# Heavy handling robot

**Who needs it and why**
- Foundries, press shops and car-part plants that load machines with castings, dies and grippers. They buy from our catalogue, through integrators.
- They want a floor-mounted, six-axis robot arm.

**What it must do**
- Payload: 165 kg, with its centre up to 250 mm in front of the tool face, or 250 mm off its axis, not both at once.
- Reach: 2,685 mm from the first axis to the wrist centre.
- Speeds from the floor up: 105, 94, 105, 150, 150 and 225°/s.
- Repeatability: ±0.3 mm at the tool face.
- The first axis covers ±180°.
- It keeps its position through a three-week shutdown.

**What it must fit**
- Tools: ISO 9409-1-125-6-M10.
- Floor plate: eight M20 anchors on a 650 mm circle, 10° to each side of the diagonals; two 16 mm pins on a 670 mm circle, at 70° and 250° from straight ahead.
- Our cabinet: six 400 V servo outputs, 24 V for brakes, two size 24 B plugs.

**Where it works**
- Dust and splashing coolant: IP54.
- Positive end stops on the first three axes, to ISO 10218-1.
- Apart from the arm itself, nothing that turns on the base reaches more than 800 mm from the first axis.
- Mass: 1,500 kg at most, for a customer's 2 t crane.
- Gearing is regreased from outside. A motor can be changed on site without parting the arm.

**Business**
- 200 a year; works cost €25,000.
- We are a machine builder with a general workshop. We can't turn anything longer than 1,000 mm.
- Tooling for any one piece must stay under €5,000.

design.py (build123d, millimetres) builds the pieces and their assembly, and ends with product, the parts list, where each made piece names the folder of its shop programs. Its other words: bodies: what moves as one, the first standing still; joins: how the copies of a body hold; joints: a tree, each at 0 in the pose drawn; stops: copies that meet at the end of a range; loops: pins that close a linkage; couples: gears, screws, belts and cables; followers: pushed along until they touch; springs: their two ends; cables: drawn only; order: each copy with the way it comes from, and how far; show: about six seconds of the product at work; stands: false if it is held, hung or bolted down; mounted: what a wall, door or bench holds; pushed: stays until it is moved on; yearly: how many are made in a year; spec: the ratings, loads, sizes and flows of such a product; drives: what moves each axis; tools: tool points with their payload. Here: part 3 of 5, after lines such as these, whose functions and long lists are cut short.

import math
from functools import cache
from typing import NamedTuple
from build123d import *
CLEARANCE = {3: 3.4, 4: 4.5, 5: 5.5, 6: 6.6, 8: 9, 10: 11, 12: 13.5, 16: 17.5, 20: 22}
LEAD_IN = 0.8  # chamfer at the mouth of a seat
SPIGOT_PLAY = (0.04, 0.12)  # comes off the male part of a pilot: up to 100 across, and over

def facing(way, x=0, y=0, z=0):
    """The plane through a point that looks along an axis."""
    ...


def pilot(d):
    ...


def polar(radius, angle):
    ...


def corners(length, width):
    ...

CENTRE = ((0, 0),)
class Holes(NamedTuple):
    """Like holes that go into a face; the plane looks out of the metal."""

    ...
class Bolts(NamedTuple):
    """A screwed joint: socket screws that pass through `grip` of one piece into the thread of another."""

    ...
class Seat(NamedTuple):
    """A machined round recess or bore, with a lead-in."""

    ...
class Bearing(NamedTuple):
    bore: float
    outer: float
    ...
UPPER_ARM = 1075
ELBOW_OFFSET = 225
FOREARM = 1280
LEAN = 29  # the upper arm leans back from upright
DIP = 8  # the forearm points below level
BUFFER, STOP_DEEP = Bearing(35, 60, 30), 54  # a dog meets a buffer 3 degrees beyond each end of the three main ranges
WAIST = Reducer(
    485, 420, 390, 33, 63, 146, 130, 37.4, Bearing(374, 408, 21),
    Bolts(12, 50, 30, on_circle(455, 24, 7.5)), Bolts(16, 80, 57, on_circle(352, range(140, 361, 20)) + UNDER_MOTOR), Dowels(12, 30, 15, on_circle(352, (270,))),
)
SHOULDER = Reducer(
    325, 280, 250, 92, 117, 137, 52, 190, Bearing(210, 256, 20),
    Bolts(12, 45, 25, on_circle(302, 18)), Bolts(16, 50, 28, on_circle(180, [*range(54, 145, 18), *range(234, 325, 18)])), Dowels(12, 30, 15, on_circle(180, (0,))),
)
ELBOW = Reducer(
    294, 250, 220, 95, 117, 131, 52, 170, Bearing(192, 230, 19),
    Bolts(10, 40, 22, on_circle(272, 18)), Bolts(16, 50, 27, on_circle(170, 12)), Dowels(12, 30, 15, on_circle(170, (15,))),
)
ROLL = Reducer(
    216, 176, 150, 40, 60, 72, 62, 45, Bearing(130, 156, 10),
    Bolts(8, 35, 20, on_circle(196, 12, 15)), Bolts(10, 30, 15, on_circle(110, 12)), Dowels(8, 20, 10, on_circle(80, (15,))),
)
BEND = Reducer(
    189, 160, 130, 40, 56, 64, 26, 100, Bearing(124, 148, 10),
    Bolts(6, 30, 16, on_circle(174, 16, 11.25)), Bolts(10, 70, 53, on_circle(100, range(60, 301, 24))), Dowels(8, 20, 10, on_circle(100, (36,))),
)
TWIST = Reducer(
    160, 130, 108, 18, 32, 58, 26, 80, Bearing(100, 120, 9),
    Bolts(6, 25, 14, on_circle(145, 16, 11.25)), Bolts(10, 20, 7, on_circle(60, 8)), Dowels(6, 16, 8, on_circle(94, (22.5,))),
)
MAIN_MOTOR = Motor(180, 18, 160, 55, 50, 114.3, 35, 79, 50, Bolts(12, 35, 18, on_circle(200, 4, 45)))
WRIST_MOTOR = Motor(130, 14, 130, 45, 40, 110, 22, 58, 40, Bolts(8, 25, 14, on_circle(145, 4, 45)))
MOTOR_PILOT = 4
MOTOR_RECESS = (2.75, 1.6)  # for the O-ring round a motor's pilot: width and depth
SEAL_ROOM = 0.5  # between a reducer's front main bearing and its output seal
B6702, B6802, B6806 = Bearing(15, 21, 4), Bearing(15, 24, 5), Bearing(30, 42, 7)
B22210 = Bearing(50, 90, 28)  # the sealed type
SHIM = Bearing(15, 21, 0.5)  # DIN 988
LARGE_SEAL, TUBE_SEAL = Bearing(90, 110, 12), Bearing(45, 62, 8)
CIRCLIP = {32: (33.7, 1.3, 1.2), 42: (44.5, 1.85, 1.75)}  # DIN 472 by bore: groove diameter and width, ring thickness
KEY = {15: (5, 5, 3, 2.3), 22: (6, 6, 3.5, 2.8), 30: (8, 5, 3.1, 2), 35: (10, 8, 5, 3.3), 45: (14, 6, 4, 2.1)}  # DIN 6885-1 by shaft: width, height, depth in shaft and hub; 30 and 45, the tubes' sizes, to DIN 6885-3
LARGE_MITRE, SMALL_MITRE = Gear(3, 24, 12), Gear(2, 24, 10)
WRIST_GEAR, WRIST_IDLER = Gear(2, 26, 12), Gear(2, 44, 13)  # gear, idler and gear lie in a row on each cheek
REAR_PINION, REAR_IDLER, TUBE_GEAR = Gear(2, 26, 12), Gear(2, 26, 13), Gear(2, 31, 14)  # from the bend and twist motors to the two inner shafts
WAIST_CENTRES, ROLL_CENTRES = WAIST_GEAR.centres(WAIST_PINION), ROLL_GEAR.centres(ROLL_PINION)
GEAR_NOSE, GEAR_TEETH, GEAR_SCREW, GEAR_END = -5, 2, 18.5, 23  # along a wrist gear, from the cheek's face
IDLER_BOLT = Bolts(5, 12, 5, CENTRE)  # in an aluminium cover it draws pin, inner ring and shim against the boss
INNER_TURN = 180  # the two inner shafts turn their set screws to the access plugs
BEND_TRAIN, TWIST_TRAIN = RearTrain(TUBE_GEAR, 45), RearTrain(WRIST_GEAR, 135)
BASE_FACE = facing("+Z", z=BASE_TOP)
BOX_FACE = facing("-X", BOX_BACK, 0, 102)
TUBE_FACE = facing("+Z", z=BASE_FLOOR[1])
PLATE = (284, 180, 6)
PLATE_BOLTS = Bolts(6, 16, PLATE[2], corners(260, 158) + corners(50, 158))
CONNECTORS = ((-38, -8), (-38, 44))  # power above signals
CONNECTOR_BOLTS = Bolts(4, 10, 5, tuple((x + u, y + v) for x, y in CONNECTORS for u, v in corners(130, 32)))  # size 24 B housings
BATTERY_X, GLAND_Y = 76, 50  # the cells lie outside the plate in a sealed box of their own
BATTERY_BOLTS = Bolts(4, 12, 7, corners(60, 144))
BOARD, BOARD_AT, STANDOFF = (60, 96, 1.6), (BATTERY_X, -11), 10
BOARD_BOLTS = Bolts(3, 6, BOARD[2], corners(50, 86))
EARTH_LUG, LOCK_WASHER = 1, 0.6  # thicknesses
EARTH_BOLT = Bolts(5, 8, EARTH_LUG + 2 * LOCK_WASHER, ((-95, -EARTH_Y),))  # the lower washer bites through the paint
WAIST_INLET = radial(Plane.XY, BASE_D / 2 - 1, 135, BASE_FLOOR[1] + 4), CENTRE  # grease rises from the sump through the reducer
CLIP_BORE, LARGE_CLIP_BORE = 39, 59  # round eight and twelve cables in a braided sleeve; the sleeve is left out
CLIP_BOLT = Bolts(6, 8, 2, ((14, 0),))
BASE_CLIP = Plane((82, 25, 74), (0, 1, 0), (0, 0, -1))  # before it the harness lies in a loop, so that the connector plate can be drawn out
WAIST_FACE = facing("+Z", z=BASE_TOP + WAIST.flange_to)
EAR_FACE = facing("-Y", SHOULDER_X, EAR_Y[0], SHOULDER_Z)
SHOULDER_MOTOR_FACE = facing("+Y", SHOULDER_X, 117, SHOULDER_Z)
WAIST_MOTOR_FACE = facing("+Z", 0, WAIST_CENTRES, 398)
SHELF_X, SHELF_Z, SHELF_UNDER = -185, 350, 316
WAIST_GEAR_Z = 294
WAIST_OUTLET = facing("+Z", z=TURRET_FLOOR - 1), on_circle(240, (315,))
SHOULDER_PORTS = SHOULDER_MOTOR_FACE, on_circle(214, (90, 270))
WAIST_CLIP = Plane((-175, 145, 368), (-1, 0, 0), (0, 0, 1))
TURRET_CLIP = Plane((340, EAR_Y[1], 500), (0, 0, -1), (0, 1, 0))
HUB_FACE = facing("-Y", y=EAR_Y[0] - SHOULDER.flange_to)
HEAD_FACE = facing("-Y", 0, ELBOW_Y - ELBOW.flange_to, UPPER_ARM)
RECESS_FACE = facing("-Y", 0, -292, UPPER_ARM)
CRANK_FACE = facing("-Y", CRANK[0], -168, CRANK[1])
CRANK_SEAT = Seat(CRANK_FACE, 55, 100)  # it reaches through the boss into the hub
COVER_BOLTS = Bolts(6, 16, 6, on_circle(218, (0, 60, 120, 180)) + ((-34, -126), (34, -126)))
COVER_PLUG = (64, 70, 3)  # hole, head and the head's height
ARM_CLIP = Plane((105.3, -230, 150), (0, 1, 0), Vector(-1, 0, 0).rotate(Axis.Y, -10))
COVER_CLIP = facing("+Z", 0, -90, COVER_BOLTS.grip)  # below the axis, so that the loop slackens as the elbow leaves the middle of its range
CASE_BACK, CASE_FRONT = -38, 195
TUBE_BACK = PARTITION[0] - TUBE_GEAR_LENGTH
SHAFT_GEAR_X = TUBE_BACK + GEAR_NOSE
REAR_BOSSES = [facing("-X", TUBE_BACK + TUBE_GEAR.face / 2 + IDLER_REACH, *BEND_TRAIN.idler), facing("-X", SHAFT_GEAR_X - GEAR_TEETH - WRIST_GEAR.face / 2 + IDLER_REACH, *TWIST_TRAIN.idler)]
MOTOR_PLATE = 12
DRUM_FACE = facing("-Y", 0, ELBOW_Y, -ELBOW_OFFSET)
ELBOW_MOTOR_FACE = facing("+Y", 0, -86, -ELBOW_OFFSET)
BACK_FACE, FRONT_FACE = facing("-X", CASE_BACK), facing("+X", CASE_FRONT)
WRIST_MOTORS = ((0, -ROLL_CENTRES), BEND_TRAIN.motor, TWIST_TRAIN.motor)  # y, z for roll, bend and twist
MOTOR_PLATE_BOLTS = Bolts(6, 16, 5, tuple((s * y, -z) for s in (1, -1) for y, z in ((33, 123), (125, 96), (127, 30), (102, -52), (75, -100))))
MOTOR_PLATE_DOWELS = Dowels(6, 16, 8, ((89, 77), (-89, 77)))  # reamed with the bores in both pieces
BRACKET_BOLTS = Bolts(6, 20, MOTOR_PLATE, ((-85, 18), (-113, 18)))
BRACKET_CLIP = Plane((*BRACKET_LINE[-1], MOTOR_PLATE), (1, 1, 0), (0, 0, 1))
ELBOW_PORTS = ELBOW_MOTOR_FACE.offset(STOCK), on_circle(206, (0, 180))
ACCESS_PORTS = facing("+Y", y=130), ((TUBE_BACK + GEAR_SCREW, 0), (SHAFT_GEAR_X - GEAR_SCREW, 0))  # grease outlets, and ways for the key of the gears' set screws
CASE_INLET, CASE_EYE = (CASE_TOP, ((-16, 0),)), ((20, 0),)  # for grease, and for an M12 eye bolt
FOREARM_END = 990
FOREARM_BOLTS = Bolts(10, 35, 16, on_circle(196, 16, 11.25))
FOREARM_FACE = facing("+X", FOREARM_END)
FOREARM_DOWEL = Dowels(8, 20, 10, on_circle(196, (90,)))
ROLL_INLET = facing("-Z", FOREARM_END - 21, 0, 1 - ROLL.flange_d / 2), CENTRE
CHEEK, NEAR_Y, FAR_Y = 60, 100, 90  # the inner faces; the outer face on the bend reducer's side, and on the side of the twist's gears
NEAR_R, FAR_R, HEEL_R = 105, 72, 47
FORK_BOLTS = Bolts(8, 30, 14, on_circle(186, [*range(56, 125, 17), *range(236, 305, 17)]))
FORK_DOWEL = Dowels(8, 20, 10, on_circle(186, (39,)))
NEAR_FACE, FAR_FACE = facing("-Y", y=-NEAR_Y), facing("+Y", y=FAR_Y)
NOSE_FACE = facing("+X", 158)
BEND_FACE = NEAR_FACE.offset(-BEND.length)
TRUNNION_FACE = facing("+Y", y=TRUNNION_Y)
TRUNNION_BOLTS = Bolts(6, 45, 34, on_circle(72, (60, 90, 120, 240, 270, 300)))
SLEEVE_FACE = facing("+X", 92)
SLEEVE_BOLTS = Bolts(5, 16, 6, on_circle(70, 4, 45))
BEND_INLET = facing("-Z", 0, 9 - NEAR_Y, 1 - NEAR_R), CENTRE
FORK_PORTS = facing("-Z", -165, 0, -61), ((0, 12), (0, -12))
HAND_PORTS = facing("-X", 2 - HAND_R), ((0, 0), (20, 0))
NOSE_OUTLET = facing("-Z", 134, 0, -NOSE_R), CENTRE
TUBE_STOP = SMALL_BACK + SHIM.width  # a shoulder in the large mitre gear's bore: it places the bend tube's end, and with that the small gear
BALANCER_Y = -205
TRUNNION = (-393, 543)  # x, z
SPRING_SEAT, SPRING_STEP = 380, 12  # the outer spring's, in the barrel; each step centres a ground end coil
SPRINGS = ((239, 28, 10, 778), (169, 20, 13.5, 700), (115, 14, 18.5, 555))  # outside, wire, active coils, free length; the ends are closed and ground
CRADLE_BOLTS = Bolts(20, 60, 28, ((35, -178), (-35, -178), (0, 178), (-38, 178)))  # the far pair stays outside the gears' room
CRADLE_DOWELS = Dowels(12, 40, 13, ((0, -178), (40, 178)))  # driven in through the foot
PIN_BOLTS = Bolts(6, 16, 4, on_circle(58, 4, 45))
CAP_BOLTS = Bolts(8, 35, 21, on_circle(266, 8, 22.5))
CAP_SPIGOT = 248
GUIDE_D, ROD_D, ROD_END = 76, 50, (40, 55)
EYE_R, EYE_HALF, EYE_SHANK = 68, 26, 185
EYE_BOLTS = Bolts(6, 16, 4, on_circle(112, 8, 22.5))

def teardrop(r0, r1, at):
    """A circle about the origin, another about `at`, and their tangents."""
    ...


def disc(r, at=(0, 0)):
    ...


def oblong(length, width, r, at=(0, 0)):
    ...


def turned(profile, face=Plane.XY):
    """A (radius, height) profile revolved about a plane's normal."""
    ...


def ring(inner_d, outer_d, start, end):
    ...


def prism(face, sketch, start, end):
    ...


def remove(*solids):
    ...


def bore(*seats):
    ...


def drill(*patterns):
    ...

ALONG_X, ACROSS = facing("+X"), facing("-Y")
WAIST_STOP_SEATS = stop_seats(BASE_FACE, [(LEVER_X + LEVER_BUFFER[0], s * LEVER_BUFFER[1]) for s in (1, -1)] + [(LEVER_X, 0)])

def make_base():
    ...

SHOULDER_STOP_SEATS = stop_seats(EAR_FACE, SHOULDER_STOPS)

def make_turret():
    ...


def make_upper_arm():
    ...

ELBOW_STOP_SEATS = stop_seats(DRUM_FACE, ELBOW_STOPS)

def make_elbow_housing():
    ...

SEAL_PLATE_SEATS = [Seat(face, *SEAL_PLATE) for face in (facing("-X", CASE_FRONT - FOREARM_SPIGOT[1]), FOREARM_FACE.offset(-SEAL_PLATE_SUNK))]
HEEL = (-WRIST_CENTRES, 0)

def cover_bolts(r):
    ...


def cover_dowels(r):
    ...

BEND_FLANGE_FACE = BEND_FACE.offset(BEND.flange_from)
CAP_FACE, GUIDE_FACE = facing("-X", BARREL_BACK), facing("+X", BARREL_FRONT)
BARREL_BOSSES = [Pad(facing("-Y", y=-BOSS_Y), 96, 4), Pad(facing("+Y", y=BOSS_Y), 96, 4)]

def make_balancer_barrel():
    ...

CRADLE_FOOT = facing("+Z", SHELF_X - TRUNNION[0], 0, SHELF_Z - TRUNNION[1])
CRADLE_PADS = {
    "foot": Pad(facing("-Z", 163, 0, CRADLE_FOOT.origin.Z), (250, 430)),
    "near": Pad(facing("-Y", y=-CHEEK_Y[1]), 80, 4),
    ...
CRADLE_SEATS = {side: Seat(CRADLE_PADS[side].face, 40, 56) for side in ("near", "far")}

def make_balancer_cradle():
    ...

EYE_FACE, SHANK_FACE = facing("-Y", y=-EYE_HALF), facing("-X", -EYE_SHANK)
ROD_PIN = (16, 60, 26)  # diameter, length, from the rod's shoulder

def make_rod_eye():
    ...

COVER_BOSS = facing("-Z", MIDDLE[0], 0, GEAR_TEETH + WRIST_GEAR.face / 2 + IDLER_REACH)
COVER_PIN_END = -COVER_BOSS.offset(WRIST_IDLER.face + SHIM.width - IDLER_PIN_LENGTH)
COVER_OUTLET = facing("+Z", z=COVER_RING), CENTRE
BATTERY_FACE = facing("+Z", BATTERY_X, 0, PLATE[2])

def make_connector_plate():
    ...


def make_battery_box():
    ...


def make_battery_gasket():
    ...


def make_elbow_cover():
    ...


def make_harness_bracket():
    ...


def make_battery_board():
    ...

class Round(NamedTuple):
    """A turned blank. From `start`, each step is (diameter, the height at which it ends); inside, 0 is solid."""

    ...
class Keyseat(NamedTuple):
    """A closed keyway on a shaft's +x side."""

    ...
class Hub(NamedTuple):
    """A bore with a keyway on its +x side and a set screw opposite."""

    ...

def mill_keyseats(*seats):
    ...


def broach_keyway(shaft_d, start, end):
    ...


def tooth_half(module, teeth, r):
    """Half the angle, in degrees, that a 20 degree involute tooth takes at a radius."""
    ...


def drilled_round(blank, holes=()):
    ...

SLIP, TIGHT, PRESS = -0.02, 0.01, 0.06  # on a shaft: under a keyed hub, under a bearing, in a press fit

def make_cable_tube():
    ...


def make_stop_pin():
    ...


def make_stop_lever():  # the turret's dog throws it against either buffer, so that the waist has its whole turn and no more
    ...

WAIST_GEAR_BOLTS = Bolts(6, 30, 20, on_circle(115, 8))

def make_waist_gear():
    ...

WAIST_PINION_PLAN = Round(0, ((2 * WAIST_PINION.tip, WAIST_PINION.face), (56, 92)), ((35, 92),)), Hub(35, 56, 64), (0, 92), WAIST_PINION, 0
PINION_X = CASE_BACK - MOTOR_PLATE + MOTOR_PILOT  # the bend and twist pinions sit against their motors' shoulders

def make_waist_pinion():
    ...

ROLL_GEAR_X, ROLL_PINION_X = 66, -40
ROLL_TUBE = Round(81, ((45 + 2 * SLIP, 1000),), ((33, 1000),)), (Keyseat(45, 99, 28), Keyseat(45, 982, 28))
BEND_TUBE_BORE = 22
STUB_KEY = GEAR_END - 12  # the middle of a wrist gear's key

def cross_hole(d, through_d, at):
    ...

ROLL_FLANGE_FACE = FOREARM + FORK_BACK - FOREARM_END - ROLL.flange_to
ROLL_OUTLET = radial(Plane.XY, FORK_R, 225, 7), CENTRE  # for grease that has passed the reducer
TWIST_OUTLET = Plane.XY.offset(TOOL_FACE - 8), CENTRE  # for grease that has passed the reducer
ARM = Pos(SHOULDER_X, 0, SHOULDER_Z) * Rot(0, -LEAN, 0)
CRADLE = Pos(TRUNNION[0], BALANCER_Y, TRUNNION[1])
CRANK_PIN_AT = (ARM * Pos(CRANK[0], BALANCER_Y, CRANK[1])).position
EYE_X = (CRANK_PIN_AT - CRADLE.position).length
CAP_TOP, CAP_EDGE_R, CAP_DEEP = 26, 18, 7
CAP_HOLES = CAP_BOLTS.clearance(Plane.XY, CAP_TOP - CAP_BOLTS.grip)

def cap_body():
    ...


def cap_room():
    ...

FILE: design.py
def make_balancer_cap():
    r = (CAP_SPIGOT - 0.1) / 2
    with BuildPart() as cap:
        add(cap_body())
        remove(cap_room())
        remove(turned([(0, -CAP_DEEP), (r - LEAD_IN, -CAP_DEEP), (r, LEAD_IN - CAP_DEEP), (r, 0), (150, 0), (150, -12), (0, -12)]))
        drill(*CAP_HOLES)
    return cap.part


PISTON_BOLT = Bolts(20, 50, 18, CENTRE)
PISTON = Round(-28, ((244, 0), (179, SPRING_STEP), (125, 2 * SPRING_STEP), (83, 3 * SPRING_STEP)), ((0, -10), (ROD_END[0], 3 * SPRING_STEP)), 1)
PISTON_HOLES = PISTON_BOLT.clearance(facing("-Z", z=PISTON.start + PISTON_BOLT.grip))
ROD_LENGTH = 514  # between its shoulders
PISTON_X = EYE_X - EYE_SHANK - ROD_LENGTH - PISTON.end
ROD = Round(-45, ((ROD_END[0] + SLIP, 0), (ROD_D - 0.04, ROD_LENGTH), (ROD_END[0] + SLIP, ROD_LENGTH + ROD_END[1])), (), 1)
ROD_HOLES = [PISTON_BOLT.threads(facing("-Z", z=ROD.start)), cross_hole(ROD_PIN[0], ROD_END[0], ROD_LENGTH + ROD_PIN[2])]
GUIDE_BUSH = Bearing(ROD_D, 55, 40)
GUIDE_COLLAR = 12  # off its crank pin the eye lands on it, before the piston reaches the cap
GUIDE = Round(-220, ((GUIDE_D - 1, -54), (GUIDE_D + PRESS, 0), (84, GUIDE_COLLAR)), ((GUIDE_BUSH.outer, GUIDE_BUSH.width - 220), (52, GUIDE_COLLAR - GUIDE_BUSH.width), (GUIDE_BUSH.outer, GUIDE_COLLAR)), LEAD_IN)
PIVOT_BUSH = Bearing(40, 44, 20)
PIVOT_PIN = Round(-74, ((PIVOT_BUSH.bore - 0.03, 0), (72, 10)), (), 1)
PIVOT_PIN_HOLES = PIN_BOLTS.clearance(Plane.XY, 6)
CRANK_SHOULDER = CRANK_FACE.origin.Y - BALANCER_Y - B22210.width / 2
CRANK_PRESS = 0.09  # a heavy press fit: the balancer's pull swings round the pin
CRANK_PIN = Round(2 - CRANK_SEAT.depth, ((CRANK_SEAT.d + CRANK_PRESS, 0), (61, CRANK_SHOULDER), (B22210.bore + TIGHT, 58)), (), 1)
CRANK_GROOVE = (47, CRANK_SHOULDER + B22210.width, 2.15)  # DIN 471 50 x 2: diameter, from, width
EYE_COVER = Round(B22210.width / 2 - EYE_HALF, ((B22210.outer - 0.1, 0), (130, 10)), ((80, 0), (0, 10)), 1)
EYE_COVER_HOLES = EYE_BOLTS.clearance(Plane.XY, 6)


def make_balancer_piston():
    return drilled_round(PISTON, PISTON_HOLES)


def make_balancer_rod():
    return drilled_round(ROD, ROD_HOLES)


def make_rod_guide():
    return drilled_round(GUIDE)


@cache
def make_pivot_pin():
    return drilled_round(PIVOT_PIN, PIVOT_PIN_HOLES)


def make_crank_pin():
    d, z, width = CRANK_GROOVE
    with BuildPart() as pin:
        add(CRANK_PIN.solid())
        remove(turned([(d / 2, z), (d, z), (d, z + width), (d / 2, z + width)]))
    return pin.part


def make_eye_cover():
    return drilled_round(EYE_COVER, EYE_COVER_HOLES)


def spring_length(k):
    return SPRING_SEAT - PISTON_X - 2 * k * SPRING_STEP


def balancer_spring(k):  # drawn as the tube that the coils fill
    outer, wire, *_ = SPRINGS[k]
    with BuildPart() as spring:
        with BuildSketch():
            Circle(outer / 2)
            Circle(outer / 2 - wire, mode=Mode.SUBTRACT)
        extrude(amount=spring_length(k))
    return spring.part


def make_outer_spring():
    return balancer_spring(0)


def make_middle_spring():
    return balancer_spring(1)


def make_inner_spring():
    return balancer_spring(2)


# ================================================================ bought parts
def hexagon(across_flats):
    with BuildSketch() as flat:
        RegularPolygon(across_flats / 2, 6, major_radius=False)
    return flat.face()


@cache
def make_screw(size, length):
    head, key = {3: (5.5, 2.5), 4: (7, 3), 5: (8.5, 4), 6: (10, 5), 8: (13, 6), 10: (16, 8), 12: (18, 10), 16: (24, 14), 20: (30, 17)}[size]  # ISO 4762
    with BuildPart() as screw:
        add(Round(-length, ((size, 0), (head, size)), (), size / 20).solid())
        remove(prism(Plane.XY, hexagon(key), 0.45 * size, size))
    return screw.part


SET_SCREWS = {4: 5, 5: 8}  # ISO 4026: length by size


@cache
def make_set_screw(size):
    with BuildPart() as screw:
        add(Round(-SET_SCREWS[size], ((size, 0),)).solid())
        remove(prism(Plane.XY, hexagon(size / 2), -size / 2, 0))
    return screw.part


@cache
def make_key(shaft_d, length):
    width, height, _, _ = KEY[shaft_d]
    with BuildPart() as key:
        with BuildSketch():
            SlotOverall(length, width)
        extrude(amount=height)
    return key.part


@cache
def make_dowel(d, length):
    return drilled_round(Round(0, ((d, length),), (), min(d / 10, 1.2)))


@cache
def make_bearing_ring(size, inner):
    """The outer ring is drawn with the balls, which run in the inner ring's groove."""
    section, w, corner = (size.outer - size.bore) / 2, size.width, 0.4
    land = size.bore / 2 + 0.3 * section
    if inner:
        return turned([(size.bore / 2, 0, corner), (land, 0), (land, 0.25 * w), (land - 0.1 * section, 0.4 * w), (land - 0.1 * section, 0.6 * w), (land, 0.75 * w), (land, w), (size.bore / 2, w, corner)])
    lip, ball = size.outer / 2 - 0.3 * section, land + 0.03
    return turned([(size.outer / 2, 0, corner), (size.outer / 2, w, corner), (lip, w), (lip, 0.9 * w), (ball, 0.9 * w), (ball, 0.75 * w), (ball - 0.1 * section, 0.6 * w), (ball - 0.1 * section, 0.4 * w), (ball, 0.25 * w), (ball, 0.1 * w), (lip, 0.1 * w), (lip, 0)])


@cache
def make_bearing_boot():
    """Stretched over a 6702, and 0.3 larger than the bore that squeezes it."""
    seat, skin, w, lip = B6702.outer / 2, (BEND_TUBE_BORE + 0.3) / 2, B6702.width, 0.8
    return turned([(seat - lip, -lip), (skin, -lip, 0.5), (skin, w + lip, 0.5), (seat - lip, w + lip), (seat - lip, w), (seat, w), (seat, 0), (seat - lip, 0)])


@cache
def make_shim():
    return drilled_round(Round(0, ((SHIM.outer, SHIM.width),), ((SHIM.bore + 0.1, SHIM.width),), 0))


@cache
def make_lip_seal(size):
    r, h, w = size.bore / 2, (size.outer - size.bore) / 2, size.width
    return turned([(r + a * h, b * w) for a, b in ((0.2, 0), (1, 0), (1, 1), (0.75, 1), (0.72, 0.28), (0.3, 0.28), (0.34, 0.9), (0.2, 0.95), (0, 0.72), (0.2, 0.28))])


@cache
def make_o_ring(inner_d, cord):
    with BuildPart() as seal:
        Torus((inner_d + cord) / 2, cord / 2)
    return seal.part


def circlip(inner_d, outer_d, thickness):
    with BuildPart() as clip:
        with BuildSketch():
            Circle(outer_d / 2)
            Circle(inner_d / 2, mode=Mode.SUBTRACT)
            Rectangle(7, outer_d, align=(Align.CENTER, Align.MAX), mode=Mode.SUBTRACT)
        extrude(amount=thickness)
    return clip.part


@cache
def make_bore_circlip(d):
    return circlip(CIRCLIP[d][0] - 6.4, CIRCLIP[d][0], CIRCLIP[d][2])


WRAPPED_BUSH_BORE = 50  # shaft diameter
WRAPPED_BUSH_OD = 55  # housing bore
WRAPPED_BUSH_L = 40  # length
WRAPPED_BUSH_WALL = 2.5  # wall thickness
WRAPPED_BUSH_CH = 1  # length of the 20 degree lead-in outside


def make_wrapped_bush_bush():
    lead = WRAPPED_BUSH_CH * math.tan(math.radians(20))
    with BuildPart() as bush:
        Cylinder(WRAPPED_BUSH_OD / 2, WRAPPED_BUSH_L, align=(Align.CENTER, Align.CENTER, Align.MIN))
        chamfer(bush.edges().filter_by(GeomType.CIRCLE), WRAPPED_BUSH_CH, lead, reference=bush.faces().filter_by(GeomType.CYLINDER)[0])
        Cylinder(WRAPPED_BUSH_BORE / 2, 3 * WRAPPED_BUSH_L, mode=Mode.SUBTRACT)
        chamfer(bush.edges().filter_by(GeomType.CIRCLE).filter_by(lambda e: abs(e.radius - WRAPPED_BUSH_BORE / 2) < 0.01), 0.2 * WRAPPED_BUSH_WALL)
        with Locations((0, -WRAPPED_BUSH_OD / 2, 0)):
            Box(0.1 + 0.008 * WRAPPED_BUSH_OD, WRAPPED_BUSH_OD, 3 * WRAPPED_BUSH_L, mode=Mode.SUBTRACT)  # the joint
    return bush.part


@cache
def make_pivot_bush():
    return drilled_round(Round(-PIVOT_BUSH.width, ((PIVOT_BUSH.outer, 0), (53, 2)), ((PIVOT_BUSH.bore, 2),), 0.3))


@cache
def make_buffer():
    return drilled_round(Round(0, ((BUFFER.outer, BUFFER.width),), ((BUFFER.bore, BUFFER.width),)))


GREASE_NIPPLE_D = 10  # thread, major diameter
GREASE_NIPPLE_DEEP = 5.5  # length of the thread
GREASE_NIPPLE_AF = 11  # hexagon, across flats
GREASE_NIPPLE_BODY = 3  # height of the hexagon
GREASE_NIPPLE_ANGLE = 0  # the head's lean from the thread's axis
GREASE_NIPPLE_Z = 3  # height at which the head's axis leaves the thread's
GREASE_NIPPLE_OUT = 0  # along the head's axis to its foot
GREASE_NIPPLE_HEAD = 6.5  # diameter of the head's bead, which the coupler grips


def make_grease_nipple_nipple():
    lean = math.radians(GREASE_NIPPLE_ANGLE)
    along = (math.sin(lean), 0, math.cos(lean))
    with BuildPart() as nipple:
        Cylinder(GREASE_NIPPLE_D / 2, GREASE_NIPPLE_DEEP, align=(Align.CENTER, Align.CENTER, Align.MAX))
        chamfer(nipple.edges().group_by(Axis.Z)[0], 0.6)
        with BuildSketch():
            RegularPolygon(GREASE_NIPPLE_AF / 2, 6, major_radius=False, rotation=30)  # a flat faces +x
        extrude(amount=GREASE_NIPPLE_BODY)
        with BuildSketch(Plane(origin=(0, 0, GREASE_NIPPLE_Z), x_dir=(along[2], 0, -along[0]), z_dir=(0, -1, 0))):  # half the head
            f = GREASE_NIPPLE_OUT
            Polygon((0, 0), (3, 0), (3, f), (2.45, f + 1.4), (2.45, f + 2.8), (GREASE_NIPPLE_HEAD / 2, f + 3.8), (GREASE_NIPPLE_HEAD / 2, f + 4.9), (1.6, f + 7.5), (0, f + 7.5), align=None)
        revolve(axis=Axis((0, 0, GREASE_NIPPLE_Z), along))
        with Locations(Plane(origin=(0, 0, GREASE_NIPPLE_Z), x_dir=(along[2], 0, -along[0]), z_dir=along).offset(GREASE_NIPPLE_OUT + 7.5)):
            Cylinder(1, 1, mode=Mode.SUBTRACT)
            with Locations((0, 0, -0.9)):
                Sphere(0.9)  # the ball that closes it
        with Locations((0, 0, -GREASE_NIPPLE_DEEP)):
            Cylinder(1.25, GREASE_NIPPLE_DEEP + GREASE_NIPPLE_Z, align=(Align.CENTER, Align.CENTER, Align.MIN), mode=Mode.SUBTRACT)
    return nipple.part


@cache
def make_screw_plug():
    with BuildPart() as plug:
        add(Round(-8, ((10, 0), (14, 3))).solid())
        remove(prism(Plane.XY, hexagon(5), -2, 3))
    return plug.part


@cache
def make_taper_plug():
    with BuildPart() as plug:
        add(Round(-8, ((10, 0),)).solid())
        remove(prism(Plane.XY, hexagon(5), -4, 0))
    return plug.part


def make_cover_plug():
    """Its bead snaps in behind the cover."""
    hole, head, high = COVER_PLUG
    r, behind, bead = hole / 2, -COVER_BOLTS.grip, 0.5
    return turned([(0, 0), (r - 2, 0), (r - 2, -10), (r - bead, -10), (r + bead, behind - 1), (r, behind), (r, 0), (head / 2, 0), (head / 2, high, 1), (0, high)])


def make_gland():
    with BuildPart() as gland:
        add(turned([(1.6, -8), (6, -8), (6, 5.5), (8.4, 5.5), (8.4, 16), (6, 22), (1.6, 22)]))
        extrude(hexagon(15), 3.5)
        remove(ring(0, 7, -8, 14))
    return gland.part


# ---------------------------------------------------------------- reducers: case, carrier, two main bearings and input gear
def main_bearings_at(unit):
    return -12 - unit.bearing.width, 4 - unit.length


def o_ring_z(unit):
    return -unit.flange_from + 7 if unit is BEND else -unit.flange_to - 6


def make_reducer_case(unit):
    (inner_d, outer_d, width), (front, back) = unit.bearing, main_bearings_at(unit)
    body = pilot(unit.body_d)
    outside = ((body, -unit.flange_to),) * (unit.length > unit.flange_to) + ((unit.flange_d, -unit.flange_from), (body, -8))
    with BuildPart() as case:
        add(Round(-unit.length, outside, ((outer_d, back + width), ((inner_d + outer_d) / 2, front), (outer_d, front + width + SEAL_ROOM), (unit.carrier_d + 2, -8))).solid())  # both bearings seat on the pin ring between them
        remove(ring(unit.body_d - 5, unit.body_d, o_ring_z(unit) - 2, o_ring_z(unit) + 2))
        drill(*unit.case.clearance(Plane.XY.offset(-unit.flange_to)))
    return case.part


def make_reducer_carrier(unit):
    (inner_d, outer_d, width), (front, back) = unit.bearing, main_bearings_at(unit)
    with BuildPart() as carrier:
        add(Round(-unit.length, (((inner_d + outer_d) / 2, back), (inner_d - 0.06, front + width), (pilot(unit.carrier_d), 0)), ((unit.input_d + 0.06, -30), (unit.input_d + 8.1, -20), (unit.input_d + 0.06, 0))).solid())
        drill(*(unit.carrier.clearance(facing("-Z"), unit.length - unit.carrier.grip) if unit is BEND else [unit.carrier.threads(Plane.XY)]), unit.dowel.seats(Plane.XY))
    return carrier.part


@cache
def make_main_bearing(unit):
    inner_d, outer_d, width = unit.bearing
    with BuildPart() as bearing:
        add(ring(inner_d, outer_d, 0, width))
        remove(*[ring(inner_d + 0.6 * width, outer_d - 0.6 * width, z, z + 0.25 * width) for z in (0, 0.75 * width)])
    return bearing.part


ROLL_INPUT_HUB = Hub(45, ROLL.input_d, -ROLL.length - 8)
ROLL_INPUT_SEAT = Seat(facing("-Z", z=ROLL_TUBE[0].end - FOREARM_END - ROLL.flange_to), B6806.tight_seat, B6806.width + 0.5, 0.5)  # beyond the roll tube's end; its bearing steadies the bend tube
WAIST_INPUT_HOLES = WAIST_GEAR_BOLTS.threads(Plane.XY.offset(WAIST_GEAR_Z + 4 - WAIST_FACE.origin.Z))
BEND_INPUT_KEY = Keyseat(15, -BEND.length - STUB_KEY, 14)


def make_reducer_input(unit, beyond=0, shaft_d=0, deep=0, through=0):
    """It stands `beyond` the reducer's back, with a keyed bore so `deep` for its shaft."""
    d, start = unit.input_d, -unit.length - beyond
    end = WAIST_INPUT_HOLES.face.origin.Z if unit is WAIST else -10
    tail = ((15 + SLIP, -unit.length - GEAR_NOSE),) if unit is BEND else ()
    with BuildPart() as gear:
        add(Round(start, (*tail, (d, -29.95), (d + 8, -20.05), (pilot(d), end)), ((shaft_d, start + deep),) * (deep > 0) + ((through, end),)).solid())
        if deep:
            broach_keyway(shaft_d, start, start + deep)
        if unit is BEND:
            mill_keyseats(BEND_INPUT_KEY)
        if unit is ROLL:
            bore(ROLL_INPUT_SEAT)
        if unit in (ROLL, WAIST):
            drill(ROLL_INPUT_HUB.hole if unit is ROLL else WAIST_INPUT_HOLES)
    return gear.part


# ---------------------------------------------------------------- motors: the flange stands on z = 0, the shaft points down, the sockets to +x
SOCKET = 8


def power_socket(motor):
    return facing("+X", motor.square / 2 - 2 + SOCKET, 0, motor.stator - 20)


def encoder_socket(motor):
    return facing("+X", 0.3 * motor.square + SOCKET, 0, motor.stator + motor.brake + motor.encoder / 2)


def motor_section(motor):
    with BuildSketch() as flat:
        Rectangle(motor.square - 4, motor.square - 4)
        chamfer(flat.vertices(), 0.22 * motor.square)
        with Locations(*motor.bolts.points):
            Circle(1.2 * motor.bolts.size, mode=Mode.SUBTRACT)  # way for the screws and their key
    return flat.face()


@cache
def make_motor_stator(motor):
    journal = motor.shaft_d + 5.06
    with BuildPart() as stator:
        add(prism(Plane.XY, oblong(motor.square, motor.square, 0.15 * motor.square), 0, motor.flange))
        add(prism(Plane.XY, motor_section(motor), motor.flange, motor.stator))
        add(Round(-MOTOR_PILOT, ((motor.pilot_d - SPIGOT_PLAY[0], 1),)).solid())
        add(prism(power_socket(motor), oblong(34, 34, 4), -SOCKET, 0))
        remove(Round(-MOTOR_PILOT, ((journal, 22), (0.5 * motor.square + 2, motor.stator - 14), (journal, motor.stator)), (), 0).solid())
        drill(*motor.bolts.clearance(Plane.XY), Holes(power_socket(motor), CENTRE, 20, SOCKET))
    return stator.part


def motor_key(motor):
    return Keyseat(motor.shaft_d, 4 + motor.key / 2 - motor.shaft, motor.key)


@cache
def make_motor_rotor(motor):
    """Shaft, magnets, brake disc and encoder disc."""
    journal, brake, encoder = motor.shaft_d + 5, motor.stator, motor.stator + motor.brake
    steps = ((motor.shaft_d + SLIP, -MOTOR_PILOT), (journal, 22.1), (0.5 * motor.square, brake - 14.1), (journal, brake + 5), (0.6 * motor.square, brake + 11), (14, encoder + 10), (40, encoder + 12))
    with BuildPart() as rotor:
        add(Round(-motor.shaft, steps).solid())
        mill_keyseats(motor_key(motor))
    return rotor.part


@cache
def make_motor_brake(motor):
    with BuildPart() as brake:
        add(prism(Plane.XY, motor_section(motor), motor.stator, motor.stator + motor.brake))
        chamfer(brake.edges().group_by(Axis.Z)[-1], 3)
        remove(ring(0, 0.6 * motor.square + 4, motor.stator, motor.stator + 11.3), ring(0, 18, motor.stator, motor.stator + motor.brake))
    return brake.part


@cache
def make_motor_encoder(motor):
    z, r = motor.stator + motor.brake, 0.3 * motor.square
    with BuildPart() as encoder:
        add(turned([(24, z), (r, z), (r, z + motor.encoder, 8), (0, z + motor.encoder), (0, z + 16), (24, z + 16)]))
        add(prism(encoder_socket(motor), oblong(22, 22, 3), -SOCKET - 4, 0))
        drill(Holes(encoder_socket(motor), CENTRE, 12, SOCKET))
    return encoder.part


PLUG = 30


@cache
def make_plug(d):
    return drilled_round(Round(1 - SOCKET, ((d, 0), (d + 8, 12), (d + 4, 24), (d - 2, PLUG))))


CONNECTOR_BACK = 30  # with the shell in which its cables are potted


@cache
def make_base_connector():
    with BuildPart() as housing:
        add(prism(Plane.XY, oblong(140, 43, 4), 0, CONNECTOR_BOLTS.grip))
        add(prism(Plane.XY, oblong(120, 43, 5), 0, 28))
        add(prism(Plane.XY, oblong(110, 34, 3), -CONNECTOR_BACK, 0))
        remove(prism(Plane.XY, oblong(112, 35, 3), 14, 28))
        drill(Holes(Plane.XY.offset(CONNECTOR_BOLTS.grip), corners(130, 32), CLEARANCE[4], CONNECTOR_BOLTS.grip))
    return housing.part


@cache
def make_standoff():
    with BuildPart() as post:
        add(prism(Plane.XY, hexagon(5.5), 0, STANDOFF))
        add(ring(0, 3, -4, 0))
        remove(ring(0, 3, STANDOFF - 7, STANDOFF))
    return post.part


def make_earth_terminal():
    with BuildPart() as lug:
        add(prism(Plane.XY, teardrop(5, 2.5, (12, 0)), 0, EARTH_LUG))
        add(prism(facing("+X", 0, 0, 3.2), disc(3), 9, 19))
        remove(ring(0, 5.3, 0, EARTH_LUG))
    return lug.part


@cache
def make_lock_washer():
    with BuildPart() as washer:
        with BuildSketch():
            Circle(5)
            Circle(2.65, mode=Mode.SUBTRACT)
            with PolarLocations(5, 11):
                Rectangle(2.2, 0.8, mode=Mode.SUBTRACT)
        extrude(amount=LOCK_WASHER)
    return washer.part


def clip_loop(d):
    """The harness runs along y through this x and z."""
    return 4.5 - d / 2, d / 2 + 2.5


@cache
def make_harness_clip(d):
    x, z = clip_loop(d)
    with BuildPart() as clip:
        with BuildSketch(Plane.XZ):
            with Locations((x, z)):
                Circle(d / 2 + 2.4)
                Circle(d / 2, mode=Mode.SUBTRACT)
            with Locations((x, 0)):
                Rectangle(22 - x, CLIP_BOLT.grip, align=Align.MIN)
        extrude(amount=7.5, both=True)
        drill(*CLIP_BOLT.clearance(Plane.XY))
    return clip.part


# ---------------------------------------------------------------- mitre gears
SMALL_MITRE_HUB, LARGE_MITRE_HUB = Hub(15, 26, 31.5, 4), Hub(30, 46, 50)


@cache
def make_mitre_gear(gear, hub, back, nose):
    """The pitch cone's apex is the origin."""
    m, pitch = gear.module, gear.module * gear.teeth / 2
    cone = pitch * math.sqrt(2)
    toe = 1 - gear.face / cone

    def on_heel(h):
        return pitch + h / math.sqrt(2), pitch - h / math.sqrt(2)

    def flank(h, side):
        r, z = on_heel(h)
        point = Vector(*polar(r, side * (180 / gear.teeth - math.sqrt(2) * tooth_half(m, gear.teeth * math.sqrt(2), cone + h))), z)
        return point * (2 * pitch / (point.X + point.Z))

    heights = [-1.25 * m, -0.5 * m, 0, 0.5 * m, 1.2 * m]
    gap = [flank(h, 1) for h in heights] + [flank(h, -1) for h in heights[::-1]]
    cutter = Solid.make_loft([Wire.make_polygon([p * s for p in gap]) for s in (toe - 0.05, 1.05)], True)
    tip, rim = on_heel(m), on_heel(-1.6 * m)
    r, collar = hub.shaft_d / 2, hub.shaft_d / 2 + 1.3
    with BuildPart() as mitre:
        add(turned([(r, toe * rim[1]), (toe * rim[0], toe * rim[1]), (toe * tip[0], toe * tip[1]), tip, rim, (hub.hub_d / 2, rim[1] + 1), (hub.hub_d / 2, back - nose), (collar, back - nose), (collar, back), (r, back)]))
        remove(*[Rot(0, 0, 360 * (k + 0.5) / gear.teeth) * cutter for k in range(gear.teeth)])
        if gear is LARGE_MITRE:
            add(ring(SMALL_MITRE_HUB.hub_d + 1, hub.shaft_d, toe * rim[1], TUBE_STOP))
        broach_keyway(hub.shaft_d, 0, back)
        drill(hub.hole)
    return mitre.part


# ================================================================ places
def up(height):
    return Pos(0, 0, height)


FLIP = Rot(180, 0, 0)
HALF_TOOTH = 180 / SMALL_MITRE.teeth  # sets a mitre gear's gap against its mate's tooth
FORE = ARM * up(UPPER_ARM) * Rot(0, LEAN + DIP, 0) * up(ELBOW_OFFSET)
WRIST = FORE * Pos(FOREARM, 0, 0)
BALANCER = CRADLE * Rot(0, -math.degrees(math.asin((CRANK_PIN_AT.Z - TRUNNION[1]) / EYE_X)), 0)
EYE = BALANCER * Pos(EYE_X, 0, 0)
PISTON_AT = BALANCER * ALONG_X.location * up(PISTON_X)
PANEL = BOX_FACE.location

BOARD_FOOT, BATTERY = PANEL * Pos(*BOARD_AT, PLATE[2]), PANEL * BATTERY_FACE.location
EARTH = PANEL * FLIP * Pos(*EARTH_BOLT.points[0])
BRACKET = FORE * BACK_FACE.location * up(MOTOR_PLATE)
CLIPS = [TURRET_CLIP.location, ARM * ARM_CLIP.location, ARM * RECESS_FACE.location * COVER_CLIP.location, BRACKET * BRACKET_CLIP.location, BASE_CLIP.location, WAIST_CLIP.location]

SHOULDER_CASE = EAR_FACE.location * up(SHOULDER.flange_to)
ELBOW_CASE = FORE * DRUM_FACE.location * up(ELBOW.flange_to)
ROLL_CASE = FORE * FOREARM_FACE.location * up(ROLL.flange_to)
BEND_CASE = WRIST * BEND_FACE.location * FLIP
TWIST_CASE = WRIST * NOSE_FACE.location * up(TWIST.flange_to)

SHAFTS = FORE * ALONG_X.location
INNER = SHAFTS * Rot(0, 0, INNER_TURN)
BEND_STUB, TWIST_STUB, BEND_INPUT, CROSS_STUB = [WRIST * facing(way, x).location * Rot(0, 0, HALF_TOOTH) for x in (HEEL[0], 0) for way in ("-Y", "+Y")]
HAND_STUB = WRIST * ALONG_X.location
BEND_INPUT_AT = BEND_INPUT * up(NEAR_Y - BEND.length) * FLIP
TUBE_GEAR_AT, SHAFT_GEAR_AT = INNER * up(TUBE_BACK), INNER * up(SHAFT_GEAR_X) * FLIP
TUBE_STEADY_AT = ROLL_CASE * ROLL_INPUT_SEAT.face.location * up(-ROLL_INPUT_SEAT.depth)
BEND_PINION_AT, TWIST_PINION_AT = [SHAFTS * Pos(*train.motor, PINION_X) * Rot(0, 0, train.pinion_turn) for train in (BEND_TRAIN, TWIST_TRAIN)]
COVERS = [WRIST * NEAR_FACE.location, WRIST * FAR_FACE.location]
OFF_BOSS = up(-REAR_IDLER.face - SHIM.width)
IDLERS = [SHAFTS * Pos(*train.idler, boss.origin.X) * OFF_BOSS * Rot(0, 0, train.idler_turn) for train, boss in zip((BEND_TRAIN, TWIST_TRAIN), REAR_BOSSES)]
IDLERS += [cover * Pos(COVER_BOSS.origin) * OFF_BOSS * Rot(0, 0, WRIST_GEAR.meshing(WRIST_IDLER, 180, HALF_TOOTH)) for cover in COVERS]
SEAL_PLATES = [FORE * seat.face.location for seat in SEAL_PLATE_SEATS]
STOPS = [seat.face.location for seat in SHOULDER_STOP_SEATS] + [FORE * seat.face.location for seat in ELBOW_STOP_SEATS] + [seat.face.location for seat in WAIST_STOP_SEATS]
WAIST_PINION_AT = Pos(0, WAIST_CENTRES, WAIST_GEAR_Z - 2)
ROLL_PINION_AT = SHAFTS * Pos(*WRIST_MOTORS[0], ROLL_PINION_X)

AXES = ("waist", "shoulder", "elbow", "roll", "bend", "twist")
MOTORS = dict(zip(AXES, [MAIN_MOTOR] * 3 + [WRIST_MOTOR] * 3))
MOUNTS = dict(zip(AXES, [WAIST_MOTOR_FACE.location, SHOULDER_MOTOR_FACE.location, FORE * ELBOW_MOTOR_FACE.location, *[FORE * facing("-X", CASE_BACK - MOTOR_PLATE, *at).location for at in WRIST_MOTORS]]))
STATORS = {axis: MOUNTS[axis] * Rot(0, 0, turn) for axis, turn in zip(AXES, (90, 0, 180, 0, -90, -90))}
ROTORS = MOUNTS | {axis: MOUNTS[axis] * Rot(0, 0, -train.pinion_turn) for axis, train in (("bend", BEND_TRAIN), ("twist", TWIST_TRAIN))}

# Each kind of screw: its joint, and the body and joint face of each set.
SCREWS = {
    "Connector plate screw": (PLATE_BOLTS, [("base", PANEL)]),
    "Connector screw": (CONNECTOR_BOLTS, [("base", PANEL * up(PLATE[2]))]),
    "Board screw": (BOARD_BOLTS, [("base", BOARD_FOOT * up(STANDOFF))]),
    "Battery box screw": (BATTERY_BOLTS, [("base", BATTERY)]),
    "Earth screw": (EARTH_BOLT, [("base", PANEL * FLIP)]),
    "Waist case screw": (WAIST.case, [("base", BASE_FACE.location)]),
    "Waist gear screw": (WAIST_GEAR_BOLTS, [("waist input", WAIST_FACE.location * WAIST_INPUT_HOLES.face.location)]),
    "Turret screw": (WAIST.carrier, [("turret", WAIST_FACE.location)]),
    "Main motor screw": (MAIN_MOTOR.bolts, [("turret", MOUNTS["waist"]), ("turret", MOUNTS["shoulder"]), ("forearm", MOUNTS["elbow"])]),
    "Shoulder case screw": (SHOULDER.case, [("turret", EAR_FACE.location)]),
    "Hub screw": (SHOULDER.carrier, [("upper arm", ARM * HUB_FACE.location)]),
    "Head screw": (ELBOW.carrier, [("upper arm", ARM * HEAD_FACE.location)]),
    "Elbow cover screw": (COVER_BOLTS, [("upper arm", ARM * RECESS_FACE.location)]),
    "Clip screw": (CLIP_BOLT, list(zip(("turret", "upper arm", "upper arm", "forearm", "base", "turret"), CLIPS))),
    "Bracket screw": (BRACKET_BOLTS, [("forearm", BRACKET)]),
    "Cradle screw": (CRADLE_BOLTS, [("turret", CRADLE * CRADLE_FOOT.location)]),
    "Pivot screw": (PIN_BOLTS, [("turret", CRADLE * seat.face.location) for seat in CRADLE_SEATS.values()]),
    "Cap screw": (CAP_BOLTS, [("balancer", BALANCER * CAP_FACE.location)]),
    "Piston screw": (PISTON_BOLT, [("balancer rod", PISTON_AT * up(PISTON.start + PISTON_BOLT.grip) * FLIP)]),
    "Eye screw": (EYE_BOLTS, [("balancer rod", EYE * EYE_FACE.location)]),
    "Elbow case screw": (ELBOW.case, [("forearm", FORE * DRUM_FACE.location)]),
    "Motor plate screw": (MOTOR_PLATE_BOLTS, [("forearm", FORE * BACK_FACE.location)]),
    "Wrist motor screw": (WRIST_MOTOR.bolts, [("forearm", MOUNTS[axis]) for axis in AXES[3:]]),
    "Forearm screw": (FOREARM_BOLTS, [("forearm", FORE * FRONT_FACE.location)]),
    "Roll case screw": (ROLL.case, [("forearm", FORE * FOREARM_FACE.location)]),
    "Roll flange screw": (ROLL.carrier, [("wrist", ROLL_CASE)]),
    "Fork screw": (FORK_BOLTS, [("wrist", ROLL_CASE * up(ROLL_FLANGE_FACE))]),
    "Bend case screw": (BEND.case, [("wrist", WRIST * BEND_FLANGE_FACE.location)]),
    "Bend carrier screw": (BEND.carrier, [("hand", WRIST * BEND_FACE.location)]),
    "Trunnion screw": (TRUNNION_BOLTS, [("hand", WRIST * TRUNNION_FACE.location)]),
    "Sleeve screw": (SLEEVE_BOLTS, [("hand", WRIST * SLEEVE_FACE.location)]),
    "Twist case screw": (TWIST.case, [("hand", WRIST * NOSE_FACE.location)]),
    "Tool flange screw": (TWIST.carrier, [("flange", TWIST_CASE)]),
    "Bend cover screw": (cover_bolts(NEAR_R), [("wrist", COVERS[0])]),
    "Twist cover screw": (cover_bolts(FAR_R), [("wrist", COVERS[1])]),
    "Idler screw": (IDLER_BOLT, [("wrist", cover * COVER_PIN_END.location) for cover in COVERS]),
}
# Each kind of dowel: its pattern, the body and the copy that it is pressed into, and the joint face.
DOWELS = {
    "Turret dowel": (WAIST.dowel, "turret", "Waist reducer carrier-1", WAIST_FACE.location),
    "Cradle dowel": (CRADLE_DOWELS, "turret", "Turret-1", CRADLE * CRADLE_FOOT.location),
    "Hub dowel": (SHOULDER.dowel, "upper arm", "Shoulder reducer carrier-1", ARM * HUB_FACE.location),
    "Head dowel": (ELBOW.dowel, "upper arm", "Elbow reducer carrier-1", ARM * HEAD_FACE.location),
    "Motor plate dowel": (MOTOR_PLATE_DOWELS, "forearm", "Elbow housing-1", FORE * BACK_FACE.location),
    "Forearm dowel": (FOREARM_DOWEL, "forearm", "Elbow housing-1", FORE * FRONT_FACE.location),
    "Roll flange dowel": (ROLL.dowel, "wrist", "Roll reducer carrier-1", ROLL_CASE),
    "Fork dowel": (FORK_DOWEL, "wrist", "Roll flange-1", ROLL_CASE * up(ROLL_FLANGE_FACE)),
    "Bend cover dowel": (cover_dowels(NEAR_R), "wrist", "Wrist fork-1", COVERS[0]),
    "Twist cover dowel": (cover_dowels(FAR_R), "wrist", "Wrist fork-1", COVERS[1]),
    "Hand dowel": (BEND.dowel, "hand", "Bend reducer carrier-1", BEND_CASE),
    "Tool flange dowel": (TWIST.dowel, "flange", "Twist reducer carrier-1", TWIST_CASE),
}


def screws(name):
    bolts, sets = SCREWS[name]
    return [face * at * make_screw(bolts.size, bolts.length) for _, face in sets for at in bolts.places(Plane.XY)]


def dowels(name):
    pins, _, _, face = DOWELS[name]
    return [face * Pos(*at, -pins.deep) * make_dowel(pins.d, pins.length) for at in pins.points]


def key_in(shaft, seat):
    return shaft * seat.floor.location * make_key(seat.shaft_d, seat.length)


def set_screw_in(wheel, hub):
    return wheel * facing("-X", -hub.shaft_d / 2 - SET_SCREWS[hub.screw], 0, hub.screw_at).location * make_set_screw(hub.screw)


def port(ports, k):
    return ports[0].location * Pos(*ports[1][k])


if __name__ == "__main__":
    assembly = Compound(children=[
        Pos() * make_base(),  # Base-1
        TUBE_FACE.location * make_cable_tube(),  # Cable tube-1
        PANEL * make_connector_plate(),  # Connector plate-1
        PANEL * Pos(*CONNECTORS[0], PLATE[2]) * make_base_connector(),  # Power connector-1
        PANEL * Pos(*CONNECTORS[1], PLATE[2]) * make_base_connector(),  # Signal connector-1
        *[BOARD_FOOT * Pos(*at) * make_standoff() for at in BOARD_BOLTS.points],  # Standoff
        BOARD_FOOT * up(STANDOFF) * make_battery_board(),  # Battery board-1
        BATTERY * Pos(0, GLAND_Y) * make_gland(),  # Battery gland-1
        BATTERY * make_battery_gasket(),  # Battery gasket-1
        BATTERY * make_battery_box(),  # Battery box-1
        EARTH * make_lock_washer(),  # Lock washer-1
        EARTH * up(LOCK_WASHER) * make_earth_terminal(),  # Earth terminal-1
        EARTH * up(LOCK_WASHER + EARTH_LUG) * make_lock_washer(),  # Lock washer-2
        WAIST_FACE.location * make_reducer_case(WAIST),  # Waist reducer case-1
        WAIST_FACE.location * make_reducer_carrier(WAIST),  # Waist reducer carrier-1
        WAIST_FACE.location * make_reducer_input(WAIST, through=100),  # Waist reducer input-1
        WAIST_FACE.location * up(main_bearings_at(WAIST)[0]) * make_main_bearing(WAIST),  # Waist main bearing-1
        WAIST_FACE.location * up(main_bearings_at(WAIST)[1]) * make_main_bearing(WAIST),  # Waist main bearing-2
        WAIST_FACE.location * up(o_ring_z(WAIST)) * make_o_ring(WAIST.body_d - 5, 3),  # Waist O-ring-1
        up(WAIST_GEAR_Z) * make_waist_gear(),  # Waist gear-1
        Pos() * make_turret(),  # Turret-1
        up(SHELF_Z - 1) * FLIP * make_lip_seal(LARGE_SEAL),  # Waist seal-1
        STATORS["waist"] * make_motor_stator(MAIN_MOTOR),  # Main motor stator-1
        ROTORS["waist"] * make_motor_rotor(MAIN_MOTOR),  # Main motor rotor-1
        STATORS["waist"] * make_motor_brake(MAIN_MOTOR),  # Main motor brake-1
        STATORS["waist"] * make_motor_encoder(MAIN_MOTOR),  # Main motor encoder-1
        STATORS["waist"] * up(-MOTOR_RECESS[1] / 2) * make_o_ring(*MAIN_MOTOR.o_ring),  # Motor O-ring-1
        key_in(ROTORS["waist"], motor_key(MAIN_MOTOR)),  # Main motor key-1
        STATORS["waist"] * power_socket(MAIN_MOTOR).location * make_plug(20),  # Power plug-1
        STATORS["waist"] * encoder_socket(MAIN_MOTOR).location * make_plug(12),  # Encoder plug-1
        WAIST_PINION_AT * make_waist_pinion(),  # Waist pinion-1
        set_screw_in(WAIST_PINION_AT, WAIST_PINION_PLAN[1]),  # Set screw M5-1
        SHOULDER_CASE * make_reducer_case(SHOULDER),  # Shoulder reducer case-1
        ARM * HUB_FACE.location * make_reducer_carrier(SHOULDER),  # Shoulder reducer carrier-1
        SHOULDER_CASE * make_reducer_input(SHOULDER, 18, 35, 71),  # Shoulder reducer input-1
        SHOULDER_CASE * up(main_bearings_at(SHOULDER)[0]) * make_main_bearing(SHOULDER),  # Shoulder main bearing-1
        SHOULDER_CASE * up(main_bearings_at(SHOULDER)[1]) * make_main_bearing(SHOULDER),  # Shoulder main bearing-2
        SHOULDER_CASE * up(o_ring_z(SHOULDER)) * make_o_ring(SHOULDER.body_d - 5, 3),  # Shoulder O-ring-1
        STATORS["shoulder"] * make_motor_stator(MAIN_MOTOR),  # Main motor stator-2
        ROTORS["shoulder"] * make_motor_rotor(MAIN_MOTOR),  # Main motor rotor-2
        STATORS["shoulder"] * make_motor_brake(MAIN_MOTOR),  # Main motor brake-2
        STATORS["shoulder"] * make_motor_encoder(MAIN_MOTOR),  # Main motor encoder-2
        STATORS["shoulder"] * up(-MOTOR_RECESS[1] / 2) * make_o_ring(*MAIN_MOTOR.o_ring),  # Motor O-ring-2
        key_in(ROTORS["shoulder"], motor_key(MAIN_MOTOR)),  # Main motor key-2
        STATORS["shoulder"] * power_socket(MAIN_MOTOR).location * make_plug(20),  # Power plug-2
        STATORS["shoulder"] * encoder_socket(MAIN_MOTOR).location * make_plug(12),  # Encoder plug-2
        *[at * make_stop_pin() for at in STOPS],  # Stop pin
        *[at * make_buffer() for at in STOPS[:4]],  # Buffer
        *[at * make_buffer() for at in STOPS[4:6]],  # Waist buffer
        STOPS[6] * make_stop_lever(),  # Stop lever-1
        port(WAIST_INLET, 0) * make_grease_nipple_nipple(),  # Grease nipple-1
        port(WAIST_OUTLET, 0) * make_screw_plug(),  # Screw plug-1
        port(SHOULDER_PORTS, 0) * make_grease_nipple_nipple(),  # Grease nipple-2
        port(SHOULDER_PORTS, 1) * make_screw_plug(),  # Screw plug-2
        FORE * port(ELBOW_PORTS, 0) * make_grease_nipple_nipple(),  # Grease nipple-3
        FORE * port(ELBOW_PORTS, 1) * make_screw_plug(),  # Screw plug-3
        FORE * port(ACCESS_PORTS, 0) * make_screw_plug(),  # Screw plug-4
        FORE * port(ACCESS_PORTS, 1) * make_screw_plug(),  # Screw plug-5
        FORE * port(CASE_INLET, 0) * make_grease_nipple_nipple(),  # Grease nipple-4
        WRIST * port(FORK_PORTS, 0) * make_grease_nipple_nipple(),  # Grease nipple-5
        WRIST * port(FORK_PORTS, 1) * make_screw_plug(),  # Screw plug-6
        WRIST * port(HAND_PORTS, 0) * make_grease_nipple_nipple(),  # Grease nipple-6
        WRIST * port(HAND_PORTS, 1) * make_screw_plug(),  # Screw plug-7
        FORE * port(ROLL_INLET, 0) * make_grease_nipple_nipple(),  # Grease nipple-7
        WRIST * port(BEND_INLET, 0) * make_grease_nipple_nipple(),  # Grease nipple-8
        ROLL_CASE * port(ROLL_OUTLET, 0) * make_taper_plug(),  # Taper plug-1
        WRIST * port(NOSE_OUTLET, 0) * make_taper_plug(),  # Taper plug-2
        TWIST_CASE * port(TWIST_OUTLET, 0) * make_taper_plug(),  # Taper plug-3
        COVERS[0] * port(COVER_OUTLET, 0) * make_taper_plug(),  # Taper plug-4
        COVERS[1] * port(COVER_OUTLET, 0) * make_taper_plug(),  # Taper plug-5
        CLIPS[0] * make_harness_clip(CLIP_BORE),  # Harness clip-1
        CLIPS[1] * make_harness_clip(CLIP_BORE),  # Harness clip-2
        CLIPS[2] * make_harness_clip(CLIP_BORE),  # Harness clip-3
        CLIPS[3] * make_harness_clip(CLIP_BORE),  # Harness clip-4
        CLIPS[4] * make_harness_clip(LARGE_CLIP_BORE),  # Large harness clip-1
        CLIPS[5] * make_harness_clip(LARGE_CLIP_BORE),  # Large harness clip-2
        BRACKET * make_harness_bracket(),  # Harness bracket-1
        ARM * make_upper_arm(),  # Upper arm-1
        ARM * RECESS_FACE.location * make_elbow_cover(),  # Elbow cover-1
        ARM * RECESS_FACE.location * up(COVER_BOLTS.grip) * make_cover_plug(),  # Cover plug-1
        ARM * CRANK_FACE.location * make_crank_pin(),  # Crank pin-1
        ARM * CRANK_FACE.location * up(CRANK_GROOVE[1]) * circlip(CRANK_GROOVE[0], 57, 2),  # Crank circlip-1
        ARM * CRANK_FACE.location * up(CRANK_SHOULDER) * make_bearing_ring(B22210, False),  # Eye bearing outer ring-1
        ARM * CRANK_FACE.location * up(CRANK_SHOULDER) * make_bearing_ring(B22210, True),  # Eye bearing inner ring-1
        CRADLE * make_balancer_cradle(),  # Balancer cradle-1
        CRADLE * CRADLE_PADS["near"].face.location * make_pivot_pin(),  # Pivot pin-1
        BALANCER * BARREL_BOSSES[0].face.location * make_pivot_bush(),  # Pivot bush-1
        CRADLE * CRADLE_PADS["far"].face.location * make_pivot_pin(),  # Pivot pin-2
        BALANCER * BARREL_BOSSES[1].face.location * make_pivot_bush(),  # Pivot bush-2
        BALANCER * make_balancer_barrel(),  # Balancer barrel-1
        BALANCER * CAP_FACE.location * make_balancer_cap(),  # Balancer cap-1
        BALANCER * GUIDE_FACE.location * make_rod_guide(),  # Rod guide-1
        BALANCER * GUIDE_FACE.location * up(GUIDE.end - GUIDE_BUSH.width) * make_wrapped_bush_bush(),  # Guide bush-1
        BALANCER * GUIDE_FACE.location * up(GUIDE.start) * make_wrapped_bush_bush(),  # Guide bush-2
        PISTON_AT * make_outer_spring(),  # Outer spring-1
        PISTON_AT * up(SPRING_STEP) * make_middle_spring(),  # Middle spring-1
        PISTON_AT * up(2 * SPRING_STEP) * make_inner_spring(),  # Inner spring-1
        PISTON_AT * make_balancer_piston(),  # Balancer piston-1
        PISTON_AT * up(PISTON.end) * make_balancer_rod(),  # Balancer rod-1
        EYE * make_rod_eye(),  # Rod eye-1
        EYE * EYE_FACE.location * make_eye_cover(),  # Eye cover-1
        EYE * facing("-Y", ROD_PIN[2] - EYE_SHANK, ROD_PIN[1] / 2).location * make_dowel(ROD_PIN[0] + 2 * TIGHT, ROD_PIN[1]),  # Rod pin-1
        ELBOW_CASE * make_reducer_case(ELBOW),  # Elbow reducer case-1
        ARM * HEAD_FACE.location * make_reducer_carrier(ELBOW),  # Elbow reducer carrier-1
        ELBOW_CASE * make_reducer_input(ELBOW, 18, 35, 71),  # Elbow reducer input-1
        ELBOW_CASE * up(main_bearings_at(ELBOW)[0]) * make_main_bearing(ELBOW),  # Elbow main bearing-1
        ELBOW_CASE * up(main_bearings_at(ELBOW)[1]) * make_main_bearing(ELBOW),  # Elbow main bearing-2
        ELBOW_CASE * up(o_ring_z(ELBOW)) * make_o_ring(ELBOW.body_d - 5, 3),  # Elbow O-ring-1
        FORE * make_elbow_housing(),  # Elbow housing-1
        STATORS["elbow"] * make_motor_stator(MAIN_MOTOR),  # Main motor stator-3
